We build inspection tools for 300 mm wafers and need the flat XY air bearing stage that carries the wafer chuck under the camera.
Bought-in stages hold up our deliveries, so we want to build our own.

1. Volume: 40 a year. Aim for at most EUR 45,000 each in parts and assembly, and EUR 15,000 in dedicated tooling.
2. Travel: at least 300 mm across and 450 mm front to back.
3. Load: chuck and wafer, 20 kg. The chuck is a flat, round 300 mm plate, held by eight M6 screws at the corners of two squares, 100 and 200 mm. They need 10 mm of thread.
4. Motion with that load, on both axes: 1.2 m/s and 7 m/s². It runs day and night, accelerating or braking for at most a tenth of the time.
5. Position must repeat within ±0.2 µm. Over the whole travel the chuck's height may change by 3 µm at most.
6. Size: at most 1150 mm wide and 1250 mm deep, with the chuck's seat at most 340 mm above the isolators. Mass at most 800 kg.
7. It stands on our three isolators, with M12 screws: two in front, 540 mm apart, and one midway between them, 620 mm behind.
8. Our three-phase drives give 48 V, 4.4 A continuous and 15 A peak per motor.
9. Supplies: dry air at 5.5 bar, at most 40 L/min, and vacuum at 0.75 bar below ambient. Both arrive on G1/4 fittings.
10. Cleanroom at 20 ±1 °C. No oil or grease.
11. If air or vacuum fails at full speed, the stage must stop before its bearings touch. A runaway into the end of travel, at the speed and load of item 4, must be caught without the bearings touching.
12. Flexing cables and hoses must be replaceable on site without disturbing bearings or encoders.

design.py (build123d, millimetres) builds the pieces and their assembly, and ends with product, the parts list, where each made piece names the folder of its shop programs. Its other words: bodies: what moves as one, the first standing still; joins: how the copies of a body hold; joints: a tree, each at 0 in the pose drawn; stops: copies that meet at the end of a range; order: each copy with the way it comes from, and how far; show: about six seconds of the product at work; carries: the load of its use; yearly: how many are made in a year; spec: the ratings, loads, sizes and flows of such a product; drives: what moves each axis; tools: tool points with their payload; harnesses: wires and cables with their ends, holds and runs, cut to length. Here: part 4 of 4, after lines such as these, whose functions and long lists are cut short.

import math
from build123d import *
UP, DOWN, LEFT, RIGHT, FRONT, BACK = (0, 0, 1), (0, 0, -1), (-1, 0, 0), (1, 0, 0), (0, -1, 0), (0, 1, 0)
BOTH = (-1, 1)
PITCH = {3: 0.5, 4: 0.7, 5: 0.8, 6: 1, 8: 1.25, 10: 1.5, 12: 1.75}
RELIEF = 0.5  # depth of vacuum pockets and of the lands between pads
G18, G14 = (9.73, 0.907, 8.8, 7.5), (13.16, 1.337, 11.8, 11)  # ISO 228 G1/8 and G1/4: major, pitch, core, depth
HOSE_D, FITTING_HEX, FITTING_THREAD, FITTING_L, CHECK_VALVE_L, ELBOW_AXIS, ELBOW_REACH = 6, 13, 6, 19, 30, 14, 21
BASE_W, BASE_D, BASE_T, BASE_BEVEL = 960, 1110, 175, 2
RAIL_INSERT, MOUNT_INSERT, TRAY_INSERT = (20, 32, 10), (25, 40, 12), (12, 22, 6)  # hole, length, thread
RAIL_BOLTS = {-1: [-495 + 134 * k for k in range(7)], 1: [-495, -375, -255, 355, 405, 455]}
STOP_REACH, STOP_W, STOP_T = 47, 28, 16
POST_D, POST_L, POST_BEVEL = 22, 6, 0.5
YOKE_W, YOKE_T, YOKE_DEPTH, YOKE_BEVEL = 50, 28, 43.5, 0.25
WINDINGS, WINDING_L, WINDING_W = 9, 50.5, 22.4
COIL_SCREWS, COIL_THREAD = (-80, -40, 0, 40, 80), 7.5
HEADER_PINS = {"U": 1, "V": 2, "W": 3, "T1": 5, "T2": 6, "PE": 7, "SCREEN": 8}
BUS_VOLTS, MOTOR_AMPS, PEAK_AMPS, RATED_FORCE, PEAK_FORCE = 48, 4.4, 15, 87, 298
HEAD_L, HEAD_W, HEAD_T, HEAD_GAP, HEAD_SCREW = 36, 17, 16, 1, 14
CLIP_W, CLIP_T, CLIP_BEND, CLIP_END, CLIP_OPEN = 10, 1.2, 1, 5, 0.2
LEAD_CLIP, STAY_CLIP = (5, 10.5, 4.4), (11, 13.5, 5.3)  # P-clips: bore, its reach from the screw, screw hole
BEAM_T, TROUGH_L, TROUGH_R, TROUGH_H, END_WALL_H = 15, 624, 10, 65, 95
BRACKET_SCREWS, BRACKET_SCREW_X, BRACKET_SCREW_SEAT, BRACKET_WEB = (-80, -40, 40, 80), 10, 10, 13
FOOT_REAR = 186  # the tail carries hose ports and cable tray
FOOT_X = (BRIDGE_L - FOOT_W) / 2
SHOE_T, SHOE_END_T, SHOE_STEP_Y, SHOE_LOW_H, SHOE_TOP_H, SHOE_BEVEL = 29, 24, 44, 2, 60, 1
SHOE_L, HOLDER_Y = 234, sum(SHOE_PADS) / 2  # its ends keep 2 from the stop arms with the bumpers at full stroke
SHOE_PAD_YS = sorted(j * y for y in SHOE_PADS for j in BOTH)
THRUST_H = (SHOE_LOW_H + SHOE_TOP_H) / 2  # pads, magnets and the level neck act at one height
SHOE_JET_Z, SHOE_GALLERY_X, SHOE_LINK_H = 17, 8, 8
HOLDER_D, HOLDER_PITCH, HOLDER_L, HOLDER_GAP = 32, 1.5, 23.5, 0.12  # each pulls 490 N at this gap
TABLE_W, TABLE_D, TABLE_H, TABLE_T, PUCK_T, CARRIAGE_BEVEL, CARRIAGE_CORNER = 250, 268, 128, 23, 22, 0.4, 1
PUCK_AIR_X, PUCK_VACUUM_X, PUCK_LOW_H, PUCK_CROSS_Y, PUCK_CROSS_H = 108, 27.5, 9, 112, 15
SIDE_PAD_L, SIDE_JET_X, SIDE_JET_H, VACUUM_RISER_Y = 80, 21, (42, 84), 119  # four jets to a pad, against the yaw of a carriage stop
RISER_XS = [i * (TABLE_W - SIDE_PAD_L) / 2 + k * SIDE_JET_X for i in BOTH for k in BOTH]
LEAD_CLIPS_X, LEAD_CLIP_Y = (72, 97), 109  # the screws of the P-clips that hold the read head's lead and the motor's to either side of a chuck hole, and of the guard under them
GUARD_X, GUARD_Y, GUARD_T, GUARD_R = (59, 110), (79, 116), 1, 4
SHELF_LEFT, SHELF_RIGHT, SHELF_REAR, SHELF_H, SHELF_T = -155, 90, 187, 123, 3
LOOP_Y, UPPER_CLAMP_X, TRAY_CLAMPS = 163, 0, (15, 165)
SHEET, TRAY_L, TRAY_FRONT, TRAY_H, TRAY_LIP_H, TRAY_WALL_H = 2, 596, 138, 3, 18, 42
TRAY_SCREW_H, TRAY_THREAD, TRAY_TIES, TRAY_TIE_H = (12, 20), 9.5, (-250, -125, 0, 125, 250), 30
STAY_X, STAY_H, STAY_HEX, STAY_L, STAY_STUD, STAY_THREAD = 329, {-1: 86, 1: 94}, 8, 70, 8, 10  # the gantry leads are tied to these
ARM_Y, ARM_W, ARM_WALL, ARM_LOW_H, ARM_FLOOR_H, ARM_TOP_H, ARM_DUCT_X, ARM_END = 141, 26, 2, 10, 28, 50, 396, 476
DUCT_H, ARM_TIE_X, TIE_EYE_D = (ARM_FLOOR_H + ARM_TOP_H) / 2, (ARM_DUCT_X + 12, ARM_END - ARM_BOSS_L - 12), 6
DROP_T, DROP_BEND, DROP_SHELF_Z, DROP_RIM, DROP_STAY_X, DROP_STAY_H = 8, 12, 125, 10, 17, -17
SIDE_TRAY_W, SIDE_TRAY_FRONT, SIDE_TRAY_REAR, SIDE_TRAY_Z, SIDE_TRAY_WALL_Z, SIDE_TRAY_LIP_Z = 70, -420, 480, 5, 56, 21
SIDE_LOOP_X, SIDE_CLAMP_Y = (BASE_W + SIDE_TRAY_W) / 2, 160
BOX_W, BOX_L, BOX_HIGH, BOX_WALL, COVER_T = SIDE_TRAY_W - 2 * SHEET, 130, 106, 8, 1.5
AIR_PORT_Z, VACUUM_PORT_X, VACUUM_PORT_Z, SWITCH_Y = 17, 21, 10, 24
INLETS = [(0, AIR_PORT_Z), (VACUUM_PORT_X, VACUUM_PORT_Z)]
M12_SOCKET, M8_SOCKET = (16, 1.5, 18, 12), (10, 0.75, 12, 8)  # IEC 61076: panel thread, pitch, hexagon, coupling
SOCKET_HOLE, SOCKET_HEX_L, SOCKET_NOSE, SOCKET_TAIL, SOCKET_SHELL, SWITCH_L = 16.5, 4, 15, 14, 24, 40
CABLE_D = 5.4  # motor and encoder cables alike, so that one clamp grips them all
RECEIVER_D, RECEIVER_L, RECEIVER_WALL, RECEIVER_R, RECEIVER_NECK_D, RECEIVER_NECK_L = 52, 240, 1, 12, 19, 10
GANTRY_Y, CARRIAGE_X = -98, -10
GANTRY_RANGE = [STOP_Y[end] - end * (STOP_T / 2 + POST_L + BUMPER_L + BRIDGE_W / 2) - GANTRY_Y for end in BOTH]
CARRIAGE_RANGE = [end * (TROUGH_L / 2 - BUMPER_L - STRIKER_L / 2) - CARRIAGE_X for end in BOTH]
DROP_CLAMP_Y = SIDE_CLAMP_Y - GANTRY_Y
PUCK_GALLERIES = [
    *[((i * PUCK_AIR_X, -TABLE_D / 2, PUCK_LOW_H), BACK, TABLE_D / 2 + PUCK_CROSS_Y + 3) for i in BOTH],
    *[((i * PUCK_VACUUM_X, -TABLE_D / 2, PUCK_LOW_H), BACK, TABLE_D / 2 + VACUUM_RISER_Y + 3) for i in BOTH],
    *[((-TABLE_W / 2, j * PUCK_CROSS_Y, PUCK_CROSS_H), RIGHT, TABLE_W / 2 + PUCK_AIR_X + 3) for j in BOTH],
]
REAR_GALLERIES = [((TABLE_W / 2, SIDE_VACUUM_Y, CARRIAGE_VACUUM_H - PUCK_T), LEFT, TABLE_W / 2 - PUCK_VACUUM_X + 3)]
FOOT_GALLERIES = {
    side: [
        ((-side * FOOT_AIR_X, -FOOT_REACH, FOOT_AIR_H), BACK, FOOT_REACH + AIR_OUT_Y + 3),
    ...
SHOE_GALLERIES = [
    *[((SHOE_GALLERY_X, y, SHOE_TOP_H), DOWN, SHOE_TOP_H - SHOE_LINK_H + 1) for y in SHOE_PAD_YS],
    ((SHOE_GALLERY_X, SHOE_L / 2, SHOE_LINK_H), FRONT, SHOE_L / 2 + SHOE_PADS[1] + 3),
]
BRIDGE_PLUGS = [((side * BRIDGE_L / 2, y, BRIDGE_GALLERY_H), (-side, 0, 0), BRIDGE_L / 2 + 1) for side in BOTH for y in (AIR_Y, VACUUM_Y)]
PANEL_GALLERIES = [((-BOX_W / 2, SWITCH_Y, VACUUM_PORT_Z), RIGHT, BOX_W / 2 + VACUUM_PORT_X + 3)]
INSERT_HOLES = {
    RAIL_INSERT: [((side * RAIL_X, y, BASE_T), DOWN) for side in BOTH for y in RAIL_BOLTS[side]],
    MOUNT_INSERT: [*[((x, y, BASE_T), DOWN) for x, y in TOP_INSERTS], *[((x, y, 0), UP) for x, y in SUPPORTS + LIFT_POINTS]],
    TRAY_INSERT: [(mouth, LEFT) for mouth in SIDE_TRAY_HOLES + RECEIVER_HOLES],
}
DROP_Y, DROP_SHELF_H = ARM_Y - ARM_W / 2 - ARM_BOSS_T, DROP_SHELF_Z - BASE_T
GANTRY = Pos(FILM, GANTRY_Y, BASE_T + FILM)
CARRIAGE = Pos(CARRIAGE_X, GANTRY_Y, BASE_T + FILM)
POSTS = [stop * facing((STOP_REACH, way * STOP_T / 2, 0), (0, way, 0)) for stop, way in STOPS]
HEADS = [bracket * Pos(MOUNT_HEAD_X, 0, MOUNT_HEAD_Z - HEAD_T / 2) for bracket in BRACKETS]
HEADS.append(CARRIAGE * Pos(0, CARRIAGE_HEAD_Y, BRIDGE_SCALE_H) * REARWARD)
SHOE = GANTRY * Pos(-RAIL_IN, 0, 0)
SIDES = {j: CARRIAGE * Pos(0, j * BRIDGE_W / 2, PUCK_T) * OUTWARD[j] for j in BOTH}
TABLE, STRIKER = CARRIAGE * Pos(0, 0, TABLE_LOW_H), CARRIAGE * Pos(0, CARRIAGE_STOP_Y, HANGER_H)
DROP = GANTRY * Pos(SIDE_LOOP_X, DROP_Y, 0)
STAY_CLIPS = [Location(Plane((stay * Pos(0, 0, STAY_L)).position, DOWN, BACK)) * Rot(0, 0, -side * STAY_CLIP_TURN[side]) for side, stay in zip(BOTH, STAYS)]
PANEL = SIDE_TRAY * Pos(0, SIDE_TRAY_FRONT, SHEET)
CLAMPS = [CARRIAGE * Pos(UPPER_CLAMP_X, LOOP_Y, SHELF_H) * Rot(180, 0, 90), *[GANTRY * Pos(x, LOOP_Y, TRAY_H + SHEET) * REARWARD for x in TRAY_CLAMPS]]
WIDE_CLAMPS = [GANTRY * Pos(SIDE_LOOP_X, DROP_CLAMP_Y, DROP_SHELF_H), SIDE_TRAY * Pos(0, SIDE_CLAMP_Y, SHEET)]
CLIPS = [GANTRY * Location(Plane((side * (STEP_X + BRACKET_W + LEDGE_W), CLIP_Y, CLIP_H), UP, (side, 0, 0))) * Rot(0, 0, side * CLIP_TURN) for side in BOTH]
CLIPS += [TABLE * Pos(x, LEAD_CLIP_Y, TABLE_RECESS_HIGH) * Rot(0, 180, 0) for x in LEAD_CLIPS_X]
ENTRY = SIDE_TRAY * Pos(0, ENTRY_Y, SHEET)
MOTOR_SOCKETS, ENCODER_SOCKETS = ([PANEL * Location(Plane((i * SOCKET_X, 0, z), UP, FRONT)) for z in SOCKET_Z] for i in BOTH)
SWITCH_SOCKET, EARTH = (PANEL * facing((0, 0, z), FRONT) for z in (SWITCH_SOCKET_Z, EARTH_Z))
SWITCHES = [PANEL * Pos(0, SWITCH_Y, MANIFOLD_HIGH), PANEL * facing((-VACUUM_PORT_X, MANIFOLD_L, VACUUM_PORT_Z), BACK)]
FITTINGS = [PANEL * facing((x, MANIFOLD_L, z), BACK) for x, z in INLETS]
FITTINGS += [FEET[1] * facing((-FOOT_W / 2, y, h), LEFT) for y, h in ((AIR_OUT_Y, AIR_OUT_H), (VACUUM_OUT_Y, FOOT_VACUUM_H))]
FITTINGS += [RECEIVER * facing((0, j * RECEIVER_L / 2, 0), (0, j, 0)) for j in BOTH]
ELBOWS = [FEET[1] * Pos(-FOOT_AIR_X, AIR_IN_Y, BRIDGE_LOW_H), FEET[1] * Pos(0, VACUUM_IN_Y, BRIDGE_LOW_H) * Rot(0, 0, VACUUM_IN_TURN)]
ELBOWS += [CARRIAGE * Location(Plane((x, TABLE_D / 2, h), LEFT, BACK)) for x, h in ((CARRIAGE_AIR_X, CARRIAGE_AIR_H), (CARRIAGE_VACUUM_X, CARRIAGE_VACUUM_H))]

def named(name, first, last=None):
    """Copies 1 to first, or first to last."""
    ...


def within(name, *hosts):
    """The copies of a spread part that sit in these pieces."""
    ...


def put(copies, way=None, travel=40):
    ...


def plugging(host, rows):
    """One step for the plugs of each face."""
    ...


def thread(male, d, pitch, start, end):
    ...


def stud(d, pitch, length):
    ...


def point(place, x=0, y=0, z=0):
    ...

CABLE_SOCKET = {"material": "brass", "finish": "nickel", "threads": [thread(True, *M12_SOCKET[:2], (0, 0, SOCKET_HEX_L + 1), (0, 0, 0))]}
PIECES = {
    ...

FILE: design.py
    **{f"{name} bumper": {"bought": "co-polyester profile damper 28 x 28, stroke 13, 32 J, 50 J in an emergency stop", "material": "TPE", "finish": "black plastic", "grams": 13} for name in ("Gantry", "Carriage")},
    "Gantry scale": {"bought": "absolute steel tape scale 8 x 0.2 x 560, self-adhesive", "material": "stainless steel", "finish": "chrome", "grams": 7},
    "Bridge scale": {"bought": "absolute steel tape scale 8 x 0.2 x 390, self-adhesive", "material": "stainless steel", "finish": "chrome", "grams": 5},
    "Gantry scale guide": {"bought": "scale edge strip 5 x 0.4 x 560, self-adhesive", "material": "stainless steel", "finish": "stainless steel", "grams": 9},
    "Bridge scale guide": {"bought": "scale edge strip 5 x 0.4 x 390, self-adhesive", "material": "stainless steel", "finish": "stainless steel", "grams": 6},
    "Read head": {"bought": "absolute optical read head, serial, 1 nm, 5 V 1.25 W, with screened lead and angled M8 plug", "material": "aluminium", "finish": "aluminium", "grams": 18},
    "Straight fitting": {"bought": "push-in pneumatic fitting G1/8, 6 mm tube, straight, 10 bar", "material": "brass", "finish": "nickel", "grams": 14, "threads": stud(*G18[:2], FITTING_THREAD)},
    "Check valve": {"bought": "push-in pneumatic fitting with check valve, G1/8 to 6 mm tube, 10 bar", "material": "brass", "finish": "nickel", "grams": 19, "threads": stud(*G18[:2], FITTING_THREAD)},
    "Elbow fitting": {"bought": "push-in elbow G1/8, 6 mm tube, swivelling, 10 bar", "material": "brass", "finish": "nickel", "grams": 13, "threads": stud(*G18[:2], FITTING_THREAD)},
    "Pressure switch": {"bought": "pressure switch G1/8, opens under 4.8 bar, 24 V 0.5 A, with leads", "material": "brass", "finish": "nickel", "grams": 35, "threads": stud(*G18[:2], FITTING_THREAD)},
    "Vacuum switch": {"bought": "vacuum switch G1/8, opens over -0.6 bar, 24 V 0.5 A, with leads", "material": "brass", "finish": "nickel", "grams": 35, "threads": stud(*G18[:2], FITTING_THREAD)},
    "Air receiver": {"bought": "compressed air reservoir 0.4 L, 52 x 240, G1/8 at both ends, 16 bar, with two mounting bands", "material": "stainless steel", "finish": "stainless steel", "grams": 400},
    "Motor socket": {"bought": "M12 power inlet socket for panels, rear mounted, screened shell, M coded, 6 pins, 630 V 8 A", **CABLE_SOCKET, "grams": 30},
    "Encoder socket": {"bought": "M12 panel connector, rear mounted, screened shell, A coded, 8 pins, 30 V 2 A", **CABLE_SOCKET, "grams": 28},
    "Socket nut": {"bought": "EMC lock nut M16x1.5 with cutting teeth, 19 across flats, 4 high", "material": "brass", "finish": "nickel", "grams": 4, "threads": [thread(False, *M12_SOCKET[:2], (0, 0, 0), (0, 0, SOCKET_HEX_L))]},
    "Switch socket": {"bought": "M8 panel connector, A coded, 4 pins, 30 V 3 A", "material": "brass", "finish": "nickel", "grams": 8, "threads": stud(*M8_SOCKET[:2], BOX_WALL)},
}
# Threads between made pieces, in bought units, and those that the user's parts go into
PIECES["Mounting insert"]["threads"] = [thread(False, MOUNT_INSERT[2], PITCH[MOUNT_INSERT[2]], (0, 0, 0), (0, 0, 2 * MOUNT_INSERT[2]))]
PIECES["Connector panel"]["threads"] = [thread(False, *G14[:2], (x, 0, z), (x, G14[3], z)) for x, z in INLETS]
PIECES["Air receiver"]["threads"] = [thread(False, *G18[:2], (0, j * RECEIVER_L / 2, 0), (0, j * (RECEIVER_L / 2 - G18[3]), 0)) for j in BOTH]
PIECES["Cable stay"]["threads"].append(thread(False, 5, PITCH[5], (0, 0, STAY_L), (0, 0, STAY_L - STAY_THREAD)))
PIECES["Read head"]["threads"] = [thread(False, 3, PITCH[3], (0, j * HEAD_SCREW, HEAD_T / 2), (0, j * HEAD_SCREW, -HEAD_T / 2)) for j in BOTH]
PIECES["Stop arm"]["threads"] = [thread(False, 6, PITCH[6], (STOP_REACH, -STOP_T / 2, 0), (STOP_REACH, STOP_T / 2, 0))]
PIECES["Magnet holder"]["threads"] = [thread(True, HOLDER_D, HOLDER_PITCH, (0, 0, 0), (0, 0, HOLDER_L))]
PIECES["Guide shoe"]["threads"] = [thread(False, HOLDER_D, HOLDER_PITCH, (RELIEF, j * HOLDER_Y, THRUST_H), (SHOE_END_T, j * HOLDER_Y, THRUST_H)) for j in BOTH]

YOKES = ["Gantry yoke-1", "Gantry yoke-2", "Bridge yoke-1"]
BARS, BOARDS, POTTINGS = ([f"Left coil {part}-1", *named(f"Coil {part}", 2)] for part in ("bar", "board", "potting"))
TRACK_BEDS = ["Guide rail-1", "Arch rail-1", "Bridge-1"]
TAPES = [["Gantry scale-1", *named("Gantry scale guide", 2)], ["Gantry scale-2", *named("Gantry scale guide", 3, 4)], ["Bridge scale-1", *named("Bridge scale guide", 2)]]
BEARINGS = {"left": "Left foot-1", "right": "Right foot-1", "shoe": "Guide shoe-1", "puck": "Puck-1", "front": "Front plate-1", "rear": "Rear plate-1"}
RAIL_INSERTS, MOUNT_INSERTS, TRAY_INSERTS = (named(f"{name} insert", len(holes)) for name, holes in zip(("Rail", "Mounting", "Tray"), INSERT_HOLES.values()))
YAW_STOP_SCREWS = [*named("Yaw stop screw", 2), *named("Right yaw stop screw", 2)]


def nth(name, n, count):
    """The nth set (from 0) of so many copies."""
    return named(name, n * count + 1, (n + 1) * count)


def track_steps(n, mouth):
    """A brass comb carries each row of magnets in through the mouth, clear of the glue, and lets it down at its pitch. The track then goes onto its dowels."""
    return [
        {"group": f"track {n + 1}", "steps": [put(YOKES[n]), put(within("Track magnet", n), mouth)]},
        put(nth("Yoke dowel", n, 2), UP, 15),
        put(f"@track {n + 1}", UP, 50),
        put(within("Yoke screw", n), UP),
    ]


def coil_group(n):
    """Windings and thermistor are soldered to the board, which has its header; that is screwed to the bar, and all but the header is potted."""
    soldered = [put(BOARDS[n]), *[put(leaded, DOWN, 15) for leaded in [*nth("Winding", n, WINDINGS), f"Thermistor-{n + 1}"]]]
    steps = [
        put(BARS[n]),
        put(nth("Board washer", n, 2), UP, 10),
        {"group": f"windings {n + 1}", "steps": soldered},
        put(f"@windings {n + 1}", UP, 20),
        put(nth("Board screw", n, 2), UP, 15),
        {"put": [POTTINGS[n]], "in_place": "poured"},
    ]
    return {"group": f"coil {n + 1}", "steps": steps}


def stop_steps(n, inward, way):
    steps = [put(f"Stop arm-{n + 1}"), *[put(f"{name}-{n + 1}", way, 55) for name in ("Bumper post", "Gantry bumper", "Bumper screw")]]
    return [{"group": f"stop {n + 1}", "steps": steps}, put(f"@stop {n + 1}", inward, 50)]


def rail_group(n, inward, *more):
    return {"group": f"rail {n + 1}", "steps": [put(TRACK_BEDS[n]), put(TAPES[n], inward, 10), *stop_steps(n, inward, BACK), *stop_steps(n + 2, inward, FRONT), *more]}


def foot_steps(side, host, fittings=()):
    steps = [put(BEARINGS[host]), put(within("Restrictor", host), DOWN, 10), *plugging(host, FOOT_GALLERIES[side]), put(within("O-ring", host), UP, 10)]
    steps += [put(nth("Foot dowel", side > 0, 2), UP, 15), *fittings]
    return [{"group": f"{host} foot", "steps": steps}, put(f"@{host} foot", DOWN)]


def bridge_end_steps(n, outward, inward):
    """Yaw stops, carriage bumper, read head and motor bracket of one end."""
    yaw_stops = (2 * n + 1, 2 * n + 2)
    return [
        *[{"group": f"yaw stop {k}", "steps": [put(YAW_STOP_SCREWS[k - 1]), put(f"Yaw stop nut-{k}", inward, 20)]} for k in yaw_stops],
        *[put(f"@yaw stop {k}", outward, 15) for k in yaw_stops],
        put(f"Carriage bumper-{n + 1}", inward),
        put(f"Carriage bumper screw-{n + 1}", inward, 55),
        {"group": f"head {n + 1}", "steps": [put(f"Head mount-{n + 1}"), put(f"Read head-{n + 1}", DOWN), put(nth("Read head screw", n, 2), UP)]},
        put(f"@head {n + 1}", UP),
        put(nth("Head mount washer", n, 2), UP),
        put(nth("Head mount screw", n, 2), UP),
        {"group": f"bracket {n + 1}", "steps": [put(f"Motor bracket-{n + 1}"), put(f"P-clip-{n + 1}", outward, 20), put(f"Clip screw-{n + 1}", outward, 20)]},
        put(f"@bracket {n + 1}", UP, 60),
        put(nth("Bracket screw", n, len(BRACKET_SCREWS)), UP, 60),
    ]


def gantry_motor_steps(n, inward):
    """The track goes on once its rail is set. The coil slides in through the track's end, along the bracket's ledge."""
    return [*track_steps(n, inward), coil_group(n), put(f"@coil {n + 1}", BACK, 500), put(nth("Gantry coil screw", n, len(COIL_SCREWS)), inward, 60)]


GANTRY_STEPS = [
    put("Bridge-1"),
    *plugging("bridge", BRIDGE_PLUGS),
    put("Flexure-1", LEFT, 30),
    put(named("Flexure screw", 4), LEFT),
    *foot_steps(-1, "left"),
    put([*named("Foot screw", 2), "Left wall screw-1"], UP, 90),
    *foot_steps(1, "right", [put(named("Straight fitting", 2, 3), LEFT, 15), put(named("Elbow fitting", 2), UP, 15)]),
    put([*named("Foot screw", 3, 4), "Right wall screw-1"], UP, 90),
    *bridge_end_steps(0, LEFT, RIGHT),
    *bridge_end_steps(1, RIGHT, LEFT),
    {"group": "jumper", "steps": [put("Air jumper-1"), put(within("O-ring", "jumper")[0], LEFT, 10), put(within("O-ring", "jumper")[1], RIGHT, 10)]},
    put("@jumper", LEFT, 20),
    *[{"group": f"preload {n}", "steps": [put(f"Magnet holder-{n}"), put(f"Preload magnet-{n}", LEFT, 15)]} for n in (1, 2)],
    {"group": "shoe", "steps": [
        put("Guide shoe-1"),
        put(within("Restrictor", "shoe"), LEFT, 10),
        *plugging("shoe", SHOE_GALLERIES),
        *[put(f"@preload {n}", RIGHT, 35) for n in (1, 2)],
        put(named("Holder lock screw", 2), UP, 15),
        put(named("Shoe dowel", 2), RIGHT, 15),
    ]},
    put("@shoe", LEFT, 35),
    put(named("Shoe screw", 4), LEFT),
    *track_steps(2, BACK),
    {"put": TAPES[2], "path": [[0, -10, 0], [0, 0, 40]]},
]
CARRIAGE_STEPS = [  # each plate is cramped to the lapped edges of puck and table while its screws are tightened and the epoxy round its dowels sets
    {"group": "front plate", "steps": [put("Front plate-1"), put(within("Restrictor", "front"), BACK, 10)]},
    put("@front plate", UP, 90),
    {"put": named("Side plate screw", 3), "path": [[0, 0, 21], [0, -30, 0]]},
    {"group": "rear plate", "steps": [
        put("Rear plate-1"),
        put(within("Restrictor", "rear"), FRONT, 10),
        *plugging("rear", REAR_GALLERIES),
        put(named("Elbow fitting", 3, 4), BACK, 15),
    ]},
    put("@rear plate", UP, 90),
    {"put": named("Side plate screw", 4, 6), "path": [[0, 0, 21], [0, 30, 0]]},
    coil_group(2),
    {"group": "carriage motor", "steps": [put("Coil hanger-1"), put("@coil 3", FRONT, 30), put(named("Carriage coil screw", len(COIL_SCREWS)), BACK, 30)]},
    {"put": ["@carriage motor"], "path": [[0, YOKE_DEPTH, 0], [0, 0, 50]]},  # its fin lies in the track on a plastic shim until the table's screws lift it
    put("Lead guard-1", UP, 20),
    put(named("Guard screw", 2), UP, 20),
    {"group": "striker", "steps": [put("Striker-1"), put(named("Striker dowel", 2), UP, 15)]},
    {"group": "saddle", "steps": [put("Saddle-1"), put("Read head-3", DOWN), put(named("Read head screw", 5, 6), UP)]},
    {"group": "table", "steps": [
        put("Table-1"),
        put("@striker", DOWN, 15),
        put(named("Striker screw", 2), DOWN, 45),
        put("@saddle", DOWN, 15),
        put(named("Hanger screw", 5, 6), UP),  # eased again from above, to set the head to its scale
        put(named("P-clip", 3, 4), DOWN, 20),
        put(named("Clip screw", 3, 4), DOWN, 25),
    ]},
    put(named("Plate dowel", 5, 8), UP, 15),
    put("@table", UP, 50),
    put([*named("Table screw", 6), *named("Hanger screw", 4)], UP),
    put("Cable bracket-1", BACK, 30),
    put(named("Cable bracket screw", 3), BACK, 70),
]
# Screws are A2-70 unless a class is named. On gantry, carriage and stops, each screw, stud and nut takes a low-outgassing thread locker.
ORDER = [
    put("Base-1"),
    put([*RAIL_INSERTS, *MOUNT_INSERTS[:2]], UP, 50),
    put(MOUNT_INSERTS[2:], DOWN, 50),
    put(TRAY_INSERTS, RIGHT),
    rail_group(0, RIGHT),
    put("@rail 1", UP),
    put(named("Rail bolt", len(RAIL_BOLTS[-1])), UP, 120),
    {"group": "puck", "steps": [put("Puck-1"), put(within("Restrictor", "puck"), DOWN, 10), *plugging("puck", PUCK_GALLERIES), put(within("O-ring", "puck"), UP, 10), put(named("Plate dowel", 4), UP, 15)]},
    put("@puck", UP),
    {"group": "gantry", "steps": GANTRY_STEPS},
    {"put": ["@gantry"], "path": [[3, 0, 0], [0, 0, 130]]},  # lowered with the left yaw stops run out, floated on shop air, and let in to the guide rail on them
    rail_group(1, LEFT, put("Stop pin-1", UP, 50)),
    {"put": ["@rail 2"], "path": [[10, 0, 0], [0, 0, 130]]},  # set by a feeler gauge to the right yaw stops, at both ends of the travel
    put(named("Rail bolt", len(RAIL_BOLTS[-1]) + 1, len(RAIL_INSERTS)), UP, 120),
    *gantry_motor_steps(0, RIGHT),
    *gantry_motor_steps(1, LEFT),
    *CARRIAGE_STEPS,
    {"group": "bridge tray", "steps": [put("Bridge tray-1"), put(named("Clinch stud", 4), DOWN, 20)]},
    put("@bridge tray", BACK, 60),
    put(named("Bridge tray screw", 4), BACK, 20),
    put(named("Cable stay", 2), BACK, 15),
    put("Cable arm-1", RIGHT, 120),
    *[{"put": [screw], "path": [[25, 0, 0], [0, j * 20, 0], [120, 0, 0]]} for screw, j in zip(named("Cable arm screw", 2), BOTH)],
    {"group": "drop bracket", "steps": [put("Drop bracket-1"), put("Cable stay-3", BACK, 15)]},
    put("@drop bracket", FRONT, 30),
    put(named("Drop bracket screw", 2), FRONT, 20),
    {"group": "panel", "steps": [
        put("Connector panel-1"),
        *plugging("panel", PANEL_GALLERIES),
        put(["Check valve-1", "Straight fitting-1", "Vacuum switch-1"], BACK, 15),
        put("Pressure switch-1", UP, 90),
        put(["Switch socket-1", "Earth washer-1"], FRONT, 20),
        put("Earth screw-1", FRONT, 20),
    ]},
    {"group": "side tray", "steps": [put("Side tray-1"), put(named("Clinch nut", 4), DOWN, 10), put("@panel", UP, 60), put(named("Box screw", 2), DOWN, 15)]},
    put("@side tray", RIGHT, 80),
    put(named("Side tray screw", 4), RIGHT, 90),
    {"group": "receiver", "steps": [put("Air receiver-1"), put("Straight fitting-4", FRONT, 15), put("Straight fitting-5", BACK, 15)]},
    put("@receiver", RIGHT, 80),
    put(named("Receiver screw", 2), RIGHT, 90),
    *[{"put": [f"Motor socket-{n}", f"Encoder socket-{n}"], "path": [[0, 30, 0], [0, 0, 90]]} for n in (1, 2, 3)],  # they come on the harness
    put(named("Socket nut", 6), FRONT, 20),
    put(named("Stay clip", 2), BACK, 20),
    put(named("Stay clip screw", 2), BACK, 20),
    put("Loop clamp-1", DOWN, 15),
    put(named("Clamp washer", 2), DOWN, 15),
    put(named("Clamp screw", 2), DOWN, 20),
    *[{"put": copies, "path": [[0, 0, 60], [0, 80, 0]]} for copies in (named("Loop clamp", 2, 3), named("Clamp washer", 3, 6), named("Clamp nut", 4))],
    *[{"put": copies, "path": [[0, 0, 30], [80, 0, 0]]} for copies in (named("Wide loop clamp", 2), named("Clamp washer", 7, 10), named("Clamp screw", 3, 6))],
    {"group": "entry", "steps": [put("Entry plate-1"), put("Entry grommet-1", DOWN, 10)]},
    put("@entry", UP, 60),
    put(named("Box screw", 3, 4), UP, 120),
    put("Box cover-1", UP, 100),
    put(named("Cover screw", 2), UP, 15),
    put(named("Cover screw", 3, 4), RIGHT, 15),
]

# Supplies, all from the controller and the air set, which stand apart; the lines end at the connector panel.
#   Left, right and carriage motor: a servo drive each, 48 V bus, 4.4 A rated, 15 A peak; Motor socket-1 to -3, with earth and thermistor, to a plug on each coil.
#   Left, right and carriage read head: 5 V, 0.25 A each from the drives' feedback inputs; Encoder socket-1 to -3, to the plug on each head's lead.
#   Every screen is bonded at both ends: by its socket's shell to the earthed panel, and to the coil's earth plane or the head's case.
#   Pressure switch and vacuum switch: both in the controller's 24 V stop loop, 10 mA; Switch socket-1. When the loop opens, the drives brake
#     to rest at peak force, within 0.3 s, and only then switch off (IEC 60204-1, category 1). A drive that faults or loses power shorts its windings.
#   Each drive also trips by its absolute encoder: outside the working travel, on following error, and over 2 m/s, or 1.5 m/s with the payload.
#   Air, 5.5 bar, 27 L/min, and vacuum, -0.75 bar, 6 L/min: G1/4 ports, hoses to the right foot, and from there to the rear plate.
#     If the supply fails or sags, the receiver behind the check valve carries the loaded bearings for over 0.6 s after the switch has opened.
AXES = ("left", "right", "carriage")
FLUIDS, HOSE_COLOURS = ("air", "vacuum"), ("blue", "light blue")
SCREEN = ("SCREEN", "bare", 0)
MOTOR_CORES = [("U", "black", MOTOR_AMPS), ("V", "red", MOTOR_AMPS), ("W", "white", MOTOR_AMPS), ("T1", "yellow 0.14 mm2", 0.01), ("T2", "blue 0.14 mm2", 0.01), ("PE", "green-yellow", 0), SCREEN]
ENCODER_CORES = [("5V", "brown", 0.25), ("0V", "white", 0.25), ("MA+", "violet", 0.02), ("MA-", "yellow", 0.02), ("SLO+", "grey", 0.02), ("SLO-", "pink", 0.02), SCREEN]
ROUND_PINS, COIL_PINS = [*"123456", "shell"], [str(HEADER_PINS[net]) for net, colour, amps in MOTOR_CORES]

def heading(place, x=0, y=0, z=0):
    return [round(v, 3) for v in ((place * Pos(x, y, z)).position - place.position).normalized()]


def motor_cable(axis, start, end, pins, to_coil=True):
    # Four cores of 0.5 and a pair of 0.14
    nets = [f"{axis} motor {net}" + f">{net.replace('SCREEN', 'PE')}" * to_coil for net, colour, amps in MOTOR_CORES]
    cores = [[net, a, b, *core[1:]] for net, a, b, core in zip(nets, pins, COIL_PINS, MOTOR_CORES)]
    return {"kind": "6x0.5 screened robot cable, white PUR", "d": CABLE_D, "from": start, "to": end, "cores": cores}


def encoder_cable(axis, start, end, kind="6x0.14 screened robot cable, twisted pairs, white PUR"):
    return {"kind": kind, "d": CABLE_D, "from": start, "to": end, "cores": [[f"{axis} encoder {net}", pin, pin, colour, amps] for pin, (net, colour, amps) in zip(ROUND_PINS, ENCODER_CORES)]}


def hose(fluid, start, end):
    return {"kind": f"PU hose 6x4 {HOSE_COLOURS[FLUIDS.index(fluid)]}", "d": HOSE_D, "from": start, "to": end}


def clamped(copy, place):
    return {"by": copy, "at": point(place, z=HOSE_D / 2), "along": heading(place, y=1), "row": heading(place, x=1)}


def in_clip(place, bore, reach, hole):
    return place * Pos(-reach, 0, bore / 2 + CLIP_T)


def clipped(copy, place, sizes):
    return {"by": copy, "at": point(in_clip(place, *sizes)), "along": heading(place, y=1)}


def on_gantry(*places):
    return [point(GANTRY, *place) for place in places]


def rolled(start, centre, low, high, way):
    """Places (along, height) on a loop that runs out from start, turns up round centre, and comes back."""
    radius = (high - low) / 2
    straight = [start + (centre - start) * k / 4 for k in range(1, 4)]
    bend = [(centre + way * radius * math.sin(angle), low + radius * (1 - math.cos(angle))) for angle in map(math.radians, range(0, 181, 45))]
    return [*[(along, low) for along in straight], *bend, *[(along, high) for along in straight[::-1]]]


# Inline pairs, all in the open behind bridge and carriage, so that the flexing harness is changed without touching a head, a coil or the table.
# Each is the harness's half; the lead's half faces it
PAIRS = {
    **{f"{axis} encoder": {"by": "M8 8", "at": point(in_clip(clip, *STAY_CLIP), y=-side * 44), "out": heading(clip, y=side), "row": heading(clip, x=1), "body": "gantry"} for axis, side, clip in zip(AXES, BOTH, STAY_CLIPS)},
    "carriage encoder": {"by": "M8 8", "at": point(CARRIAGE, 64, 159, 115), "out": LEFT, "row": UP, "body": "carriage"},
    "carriage motor": {"by": "Mini-Fit 2x4", "at": point(CARRIAGE, 58, 172, 113), "out": LEFT, "row": UP, "body": "carriage"},
}


def lead(name, unit, run, cable, after, **plug):
    """From a unit, through its P-clip, to the pair of that name."""
    n = list(PAIRS).index(name)
    half = {**PAIRS[name], "out": [-v for v in PAIRS[name]["out"]], "mates": f"Stage.{name}", **plug}
    return {"name": f"{name.capitalize()} lead", "after": after, "ends": {"unit": unit, "plug": half}, "holds": {"clip": clipped(f"P-clip-{n + 1}", CLIPS[n], LEAD_CLIP)}, "runs": [["unit", *run, "plug"]], "cables": [cable]}


def head_lead(n, end, run, after):
    """Each read head comes with its lead and plug."""
    unit = {"on": f"Read head-{n + 1}", "by": "lead", "at": point(HEADS[n], y=end * HEAD_L / 2), "out": heading(HEADS[n], y=end), "row": heading(HEADS[n], x=1), "pitch": 0.8}
    return lead(f"{AXES[n]} encoder", unit, run, encoder_cable(AXES[n], "unit", "plug", "6x0.14 screened cable, twisted pairs, white PUR"), after, exit=FRONT)


LOOP_LIFT = HOSE_D / 2 + 1
SIDE_LOOP = [(SIDE_LOOP_X, y, z) for y, z in rolled(SIDE_CLAMP_Y, 316, SIDE_TRAY_Z + SHEET + LOOP_LIFT, DROP_SHELF_Z + HOSE_D / 2, 1)]
BRIDGE_LOOP = on_gantry(*[(x, LOOP_Y, h) for x, h in rolled(CARRIAGE_X, -112, TRAY_H + SHEET + LOOP_LIFT, SHELF_H - LOOP_LIFT, -1)])
TIES = [f"tie {n}" for n in range(1, len(TRAY_TIES) + 1)]
HARNESS = {
    "name": "Stage",
    "after": "Socket nut-1",
    "ends": {
        **{f"{axis} motor": {"board": board, "ref": "J1"} for axis, board in zip(AXES[:2], BOARDS)},
        **{name: {**half, "mates": f"{name.capitalize()} lead.plug"} for name, half in PAIRS.items()},
        **{
            f"{axis} {unit} socket": {"on": "Connector panel-1", "drawn": f"{unit.capitalize()} socket-{n + 1}", "by": kind, "at": point(places[n], z=-SOCKET_SHELL), "out": BACK, "keyed": "numbered sleeves"}
            for unit, kind, places in (("motor", "M12 power", MOTOR_SOCKETS), ("encoder", "M12 8", ENCODER_SOCKETS))
            for n, axis in enumerate(AXES)
        },
        "air inlet": {"on": "Check valve-1", "by": "fitting", "at": point(FITTINGS[0], z=CHECK_VALVE_L), "out": BACK},
        **{name: {"on": f"Straight fitting-{n}", "by": "fitting", "at": point(FITTINGS[n], z=FITTING_L), "out": heading(FITTINGS[n], z=1)} for n, name in enumerate(["vacuum inlet", "air outlet", "vacuum outlet", "receiver in", "receiver out"], 1)},
        **{name: {"on": f"Elbow fitting-{n + 1}", "by": "fitting", "at": point(ELBOWS[n], ELBOW_REACH, 0, ELBOW_AXIS), "out": heading(ELBOWS[n], x=1)} for n, name in enumerate(["gantry air", "gantry vacuum", "carriage air", "carriage vacuum"])},
    },
    "holds": {
        "entry": clamped("Entry grommet-1", ENTRY * Pos(0, BOX_WALL / 2, 0)),
        "fixed clamp": clamped("Wide loop clamp-2", WIDE_CLAMPS[1]),
        "moving clamp": clamped("Wide loop clamp-1", WIDE_CLAMPS[0]),
        "band end": {"at": point(GANTRY, SIDE_LOOP_X, DROP_CLAMP_Y - 45, DROP_SHELF_H + 11), "along": [0, 1, -0.3], "row": RIGHT, "body": "gantry"},
        **{f"{AXES[n]} motor tie": {"tie": f"Cable stay-{n + 1}", "at": point(GANTRY, side * (STAY_X - 10), 142, STAY_H[side] + 3), "along": [side, -2, 2.4]} for n, side in enumerate(BOTH)},
        **{f"{AXES[n]} stay clip": clipped(f"Stay clip-{n + 1}", clip, STAY_CLIP) for n, clip in enumerate(STAY_CLIPS)},
        "riser": {"tie": "Cable stay-3", "at": point(DROP, DROP_STAY_X - 14, 50, DROP_STAY_H), "along": [0, -1, 0.75]},
        "arm end": {"tie": "Cable arm-1", "at": point(GANTRY, ARM_TIE_X[1], ARM_Y, DUCT_H), "along": RIGHT},
        "arm root": {"tie": "Cable arm-1", "at": point(GANTRY, ARM_TIE_X[0], ARM_Y, DUCT_H), "along": RIGHT},
        "fork": {"at": point(GANTRY, FOOT_X, LOOP_Y - 8, DUCT_H - 1), "along": [1, -0.3, -0.32], "body": "gantry"},
        **{tie: {"tie": "Bridge tray-1", "at": point(GANTRY, x, FOOT_REAR - 5, TRAY_TIE_H), "along": RIGHT} for tie, x in zip(TIES, TRAY_TIES)},
        "tray clamp": clamped("Loop clamp-3", CLAMPS[2]),
        "lower clamp": clamped("Loop clamp-2", CLAMPS[1]),
        "upper clamp": clamped("Loop clamp-1", CLAMPS[0]),
    },
    "runs": [
        *[[f"{axis} {unit} socket", length, "entry"] for axis, length in zip(AXES, (115, 127, 150)) for unit in ("motor", "encoder")],
        ["air inlet", 58, "entry", 105, "receiver in"],
        ["receiver out", 115, "fixed clamp"],
        ["vacuum inlet", 72, "entry"],
        {"via": ["entry", 448, "fixed clamp", 490, *SIDE_LOOP, "moving clamp", 46, "band end"], "cover": "bonded"},
        ["band end", 53, "riser", 125, [SIDE_LOOP_X - 3, 46, 195], *on_gantry((ARM_END, ARM_Y, DUCT_H)), "arm end", 36, "arm root", 66, "fork"],
        ["arm root", 57, "gantry air"],
        ["arm root", 48, "gantry vacuum"],
        {"via": ["fork", 81, *on_gantry((323, 160, 52), (315, 154, 74)), "right motor tie", 69, "right motor"], "cover": "white conduit 8"},
        {"via": ["fork", 113, *on_gantry((318, 165, 50), (300, 171, 76)), "right stay clip"], "cover": "white conduit 8"},
        ["fork", 102, TIES[4], 126, TIES[3], 126, TIES[2], 126, TIES[1], 126, TIES[0]],
        {"via": [TIES[0], 109, "left motor tie", 73, "left motor"], "cover": "white conduit 8"},
        {"via": [TIES[0], 108, "left stay clip"], "cover": "white conduit 8"},
        *[[f"{axis} stay clip", 14, f"{axis} encoder"] for axis in AXES[:2]],
        [TIES[4], 95, "tray clamp"],
        *[[f"{fluid} outlet", 145, "tray clamp"] for fluid in FLUIDS],
        {"via": ["tray clamp", 150, "lower clamp", 400, *BRIDGE_LOOP, "upper clamp"], "cover": "bonded"},
        *[["upper clamp", length, f"carriage {line}"] for line, length in (("air", 95), ("vacuum", 105), ("motor", 49), ("encoder", 35))],
    ],
    "cables": [  # jackets and hoses are all polyurethane, and are welded side by side into the two flat loops
        *[motor_cable(axis, f"{axis} motor socket", f"{axis} motor", ROUND_PINS, to_coil=axis != "carriage") for axis in AXES],
        *[encoder_cable(axis, f"{axis} encoder socket", f"{axis} encoder") for axis in AXES],
        *[hose("air", "air inlet", "receiver in"), hose("air", "receiver out", "gantry air"), hose("vacuum", "vacuum inlet", "gantry vacuum")],
        *[hose(fluid, f"{fluid} outlet", f"carriage {fluid}") for fluid in FLUIDS],
    ],
}
LEADS = [
    head_lead(0, -1, [57, "clip", 110], "Bracket screw-1"),
    head_lead(1, 1, [57, "clip", 105], "Bracket screw-5"),
    head_lead(2, -1, [105, point(TABLE, 54, 66, -8), point(TABLE, 76, GUARD_Y[0], 5), "clip", 45], "Clip screw-3"),
    lead("carriage motor", {"board": BOARDS[2], "ref": "J1", "after": "Hanger screw-1"}, [71, point(TABLE, LEAD_CLIPS_X[1] + LEAD_CLIP[1], GUARD_Y[0], 5), "clip", 86], motor_cable("carriage", "plug", "unit", COIL_PINS), "Clip screw-4"),
]
SWITCH_LEADS = {
    "name": "Switches",
    "after": "@panel",
    "ends": {
        **{fluid: {"on": copy, "by": "lead", "at": point(place, z=SWITCH_L), "out": heading(place, z=1), "row": RIGHT, "pitch": 3} for fluid, copy, place in zip(FLUIDS, ("Pressure switch-1", "Vacuum switch-1"), SWITCHES)},
        "socket": {"on": "Switch socket-1", "by": "solder", "at": point(SWITCH_SOCKET, z=-SOCKET_TAIL), "out": BACK, "row": RIGHT, "pitch": 2},
    },
    "runs": [
        {"via": ["air", 80, point(PANEL, 6, 40, 96), point(PANEL, 8, 50, 84), "socket"], "cover": "twisted"},
        {"via": ["vacuum", 148, point(PANEL, -27, 100, 35), point(PANEL, -6, 70, 76), "socket"], "cover": "twisted"},
    ],
    "wires": [
        ["AIR 24V", "socket.1", "air.1", "AWG24 brown", 0.01],
        ["AIR OK", "socket.2", "air.2", "AWG24 white", 0.01],
        ["VACUUM 24V", "socket.3", "vacuum.1", "AWG24 blue", 0.01],
        ["VACUUM OK", "socket.4", "vacuum.2", "AWG24 black", 0.01],
    ],
}

# The stage is open: the tool that it is built into gives the guards and the emergency stop.
product = {
    "name": "Planar XY air bearing stage",
    "yearly": 40,
    "pieces": PIECES,
    "bodies": {
        "base": ["Base-1"],
        "gantry": [
            *["Bridge-1", "Left foot-1", "Right foot-1", "Left wall screw-1", "Right wall screw-1", *named("Foot screw", 4), *named("Foot dowel", 4)],
            *["Flexure-1", "Guide shoe-1", "Air jumper-1", *named("Flexure screw", 4), *named("Shoe screw", 4), *named("Shoe dowel", 2), *named("Magnet holder", 2), *named("Preload magnet", 2), *named("Holder lock screw", 2)],
            *[*YAW_STOP_SCREWS, *named("Yaw stop nut", 4), *named("Carriage bumper", 2), *named("Carriage bumper screw", 2)],
            *[*within("Plug", "left", "right", "bridge", "shoe"), *within("Restrictor", "left", "right", "shoe"), *within("O-ring", "left", "right", "jumper")],
            *["Bridge yoke-1", *within("Track magnet", 2), *within("Yoke screw", 2), *named("Yoke dowel", 5, 6), *TAPES[2]],
            *[*named("Motor bracket", 2), *named("Bracket screw", 8), *BARS[:2], *POTTINGS[:2], *named("Winding", 2 * WINDINGS), *named("Gantry coil screw", 10)],
            *[*BOARDS[:2], *named("Thermistor", 2), *named("Board washer", 4), *named("Board screw", 4)],
            *[*named("Head mount", 2), *named("Head mount screw", 4), *named("Head mount washer", 4), *named("Read head", 2), *named("Read head screw", 4), *named("P-clip", 2), *named("Clip screw", 2)],
            *["Bridge tray-1", "Cable arm-1", "Drop bracket-1", *named("Cable stay", 3), *named("Stay clip", 2), *named("Stay clip screw", 2), *named("Bridge tray screw", 4), *named("Cable arm screw", 2), *named("Drop bracket screw", 2)],
            *[*named("Loop clamp", 2, 3), "Wide loop clamp-1", *named("Clamp washer", 3, 8), *named("Clamp screw", 3, 4), *named("Clinch stud", 4), *named("Clamp nut", 4)],
            *[*named("Straight fitting", 2, 3), *named("Elbow fitting", 2)],
        ],
        "carriage": [
            *["Puck-1", "Front plate-1", "Rear plate-1", "Table-1", *named("Side plate screw", 6), *named("Table screw", 6), *named("Plate dowel", 8), *named("Hanger screw", 6)],
            *[*within("Plug", "puck", "rear"), *within("Restrictor", "puck", "front", "rear"), *within("O-ring", "puck"), *named("Elbow fitting", 3, 4)],
            *["Coil hanger-1", BARS[2], POTTINGS[2], *nth("Winding", 2, WINDINGS), *named("Carriage coil screw", 5)],
            *[BOARDS[2], "Thermistor-3", *named("Board washer", 5, 6), *named("Board screw", 5, 6)],
            *["Saddle-1", "Read head-3", *named("Read head screw", 5, 6)],
            *["Striker-1", *named("Striker screw", 2), *named("Striker dowel", 2), "Lead guard-1", *named("Guard screw", 2), *named("P-clip", 3, 4), *named("Clip screw", 3, 4)],
            *["Cable bracket-1", *named("Cable bracket screw", 3), "Loop clamp-1", *named("Clamp washer", 2), *named("Clamp screw", 2)],
        ],
    },
    "joins": [
        *[[insert, "Base-1", "glue"] for insert in RAIL_INSERTS + MOUNT_INSERTS + TRAY_INSERTS],
        *[[magnet, YOKES[n], "glue"] for n in range(3) for magnet in within("Track magnet", n)],
        *[[dowel, TRACK_BEDS[n], "press"] for n in range(3) for dowel in nth("Yoke dowel", n, 2)],  # m6 in H7, a light drive fit, and shut in by the yoke
        *[[tape, TRACK_BEDS[n], "glue"] for n in range(3) for tape in TAPES[n]],
        *[[POTTINGS[n], insert, "overmould"] for n in range(3) for insert in [BARS[n], BOARDS[n], f"Thermistor-{n + 1}", *nth("Winding", n, WINDINGS)]],  # potted under vacuum
        *[[leaded, BOARDS[n], "solder"] for n in range(3) for leaded in [f"Thermistor-{n + 1}", *nth("Winding", n, WINDINGS)]],
        *[[dowel, BEARINGS[host], "press"] for n, host in enumerate(AXES[:2]) for dowel in nth("Foot dowel", n, 2)],  # m6 in H7, and shut in by the bridge
        *[[dowel, host, "press"] for name, host in (("Shoe dowel", "Guide shoe-1"), ("Striker dowel", "Striker-1")) for dowel in named(name, 2)],  # m6 in H7, and shut in between blind holes
        *[[dowel, plate, "glue"] for n, plate in enumerate(2 * ["Front plate-1", "Rear plate-1"]) for dowel in nth("Plate dowel", n, 2)],  # in puck and table they are m6 in H7, so the joints still come apart
        *[[arm, TRACK_BEDS[n % 2], "glue"] for n, arm in enumerate(named("Stop arm", 4))],
        ["Stop pin-1", "Arch rail-1", "press"],  # m6 in H7
        ["Entry grommet-1", "Entry plate-1", "glue"],
        *[[restrictor, piece, "glue"] for host, piece in BEARINGS.items() for restrictor in within("Restrictor", host)],
        *[[plug, piece, "glue"] for host, piece in {**BEARINGS, "bridge": "Bridge-1", "panel": "Connector panel-1"}.items() for plug in within("Plug", host)],  # screwed in with anaerobic sealant
        *[[f"Preload magnet-{n}", f"Magnet holder-{n}", "glue"] for n in (1, 2)],
        *[[pin, "Bridge tray-1", "press"] for pin in named("Clinch stud", 4)],
        *[[nut, "Side tray-1", "press"] for nut in named("Clinch nut", 4)],
    ],
    # Both run from bumper to bumper, and only the servos hold them. The bridge also yaws 2 mrad each way on its flexure
    "joints": [
        {"name": "gantry axis", "type": "slide", "on": "base", "moves": "gantry", "at": point(SHOE, z=THRUST_H), "axis": BACK, "range": GANTRY_RANGE},
        {"name": "bridge axis", "type": "slide", "on": "gantry", "moves": "carriage", "at": point(CARRIAGE, z=TROUGH_H), "axis": RIGHT, "range": CARRIAGE_RANGE},
    ],
    "stops": [
        *[{"joint": "gantry axis", "at": at, "between": ["Bridge-1", bumper]} for n, at in enumerate(GANTRY_RANGE) for bumper in nth("Gantry bumper", n, 2)],
        *[{"joint": "bridge axis", "at": at, "between": ["Striker-1", f"Carriage bumper-{n}"]} for n, at in enumerate(CARRIAGE_RANGE, 1)],
    ],
    "drives": [
        {"joint": "gantry axis", "by": [YOKES[0], POTTINGS[0]], "rated": 2 * RATED_FORCE, "peak": 2 * PEAK_FORCE, "speed": 2000, "brake": False},  # two motors together, of which the left is named
        {"joint": "bridge axis", "by": [YOKES[2], POTTINGS[2]], "rated": RATED_FORCE, "peak": PEAK_FORCE, "speed": 2000, "brake": False},
    ],
    "tools": [{"on": "Table-1", "at": point(CARRIAGE, z=TABLE_H), "payload_kg": 25}],
    "carries": [{"on": ["Table-1"], "newtons": 245}],
    "harnesses": [HARNESS, *LEADS, SWITCH_LEADS],
    "order": ORDER,
    "show": [
        {"move": {"gantry axis": -246, "bridge axis": -165}, "seconds": 1},
        {"move": {"bridge axis": 185}, "seconds": 0.9},
        {"move": {"gantry axis": -80}, "seconds": 0.6},
        {"move": {"bridge axis": -165}, "seconds": 0.9},
        {"move": {"gantry axis": 254, "bridge axis": 185}, "seconds": 1.5},
        {"move": {"gantry axis": 0, "bridge axis": 0}, "seconds": 1.1},
    ],
    "spec": {
        "grams": 700000,
        "size": [None, BASE_D, BASE_T + TABLE_H],  # the side tray adds 71 to the slab's width
        "mates": [["Table-1", "table holes M6"], ["Table-1", "holes 100"], ["Table-1", "holes 200"], ["Connector panel-1", "G1/4"], ["Mounting insert-1", "M12"]],
        "volts": BUS_VOLTS,
        "watts": 100,  # the loss of three warm coils at rated force
        "bar": 5.5,
        "flows": [
            {"of": "air", "bar": 5.5, "in": point(PANEL, 0, 2, AIR_PORT_Z), "out": point(SIDES[-1], RISER_XS[-1], 5, SIDE_JET_H[1] - PUCK_T), "bore": 2},
            {"of": "air", "bar": 5.5, "in": point(PANEL, 0, 2, AIR_PORT_Z), "out": point(SHOE, 5, SHOE_PAD_YS[0], THRUST_H + SHOE_JET_Z), "bore": 2},
            {"of": "vacuum", "bar": -0.75, "in": point(CARRIAGE, PUCK_VACUUM_X, 0, 3), "out": point(PANEL, VACUUM_PORT_X, 2, VACUUM_PORT_Z), "bore": 3},
        ],
        "loads": [
            {"joint": "gantry axis", "newtons": 2 * PEAK_FORCE},
            {"joint": "bridge axis", "newtons": PEAK_FORCE},
            {"on": "Bumper post-1", "newtons": 5200, "way": FRONT, "at": point(POSTS[0], z=POST_L)},  # a bumper in a runaway
        ],
        "work": [
            {"drive": "gantry axis", "by": "motor", "out": "gantry axis", "travel": 500, "rated": 2 * RATED_FORCE},
            {"drive": "bridge axis", "by": "motor", "out": "bridge axis", "travel": 350, "rated": RATED_FORCE},
        ],
    },
}
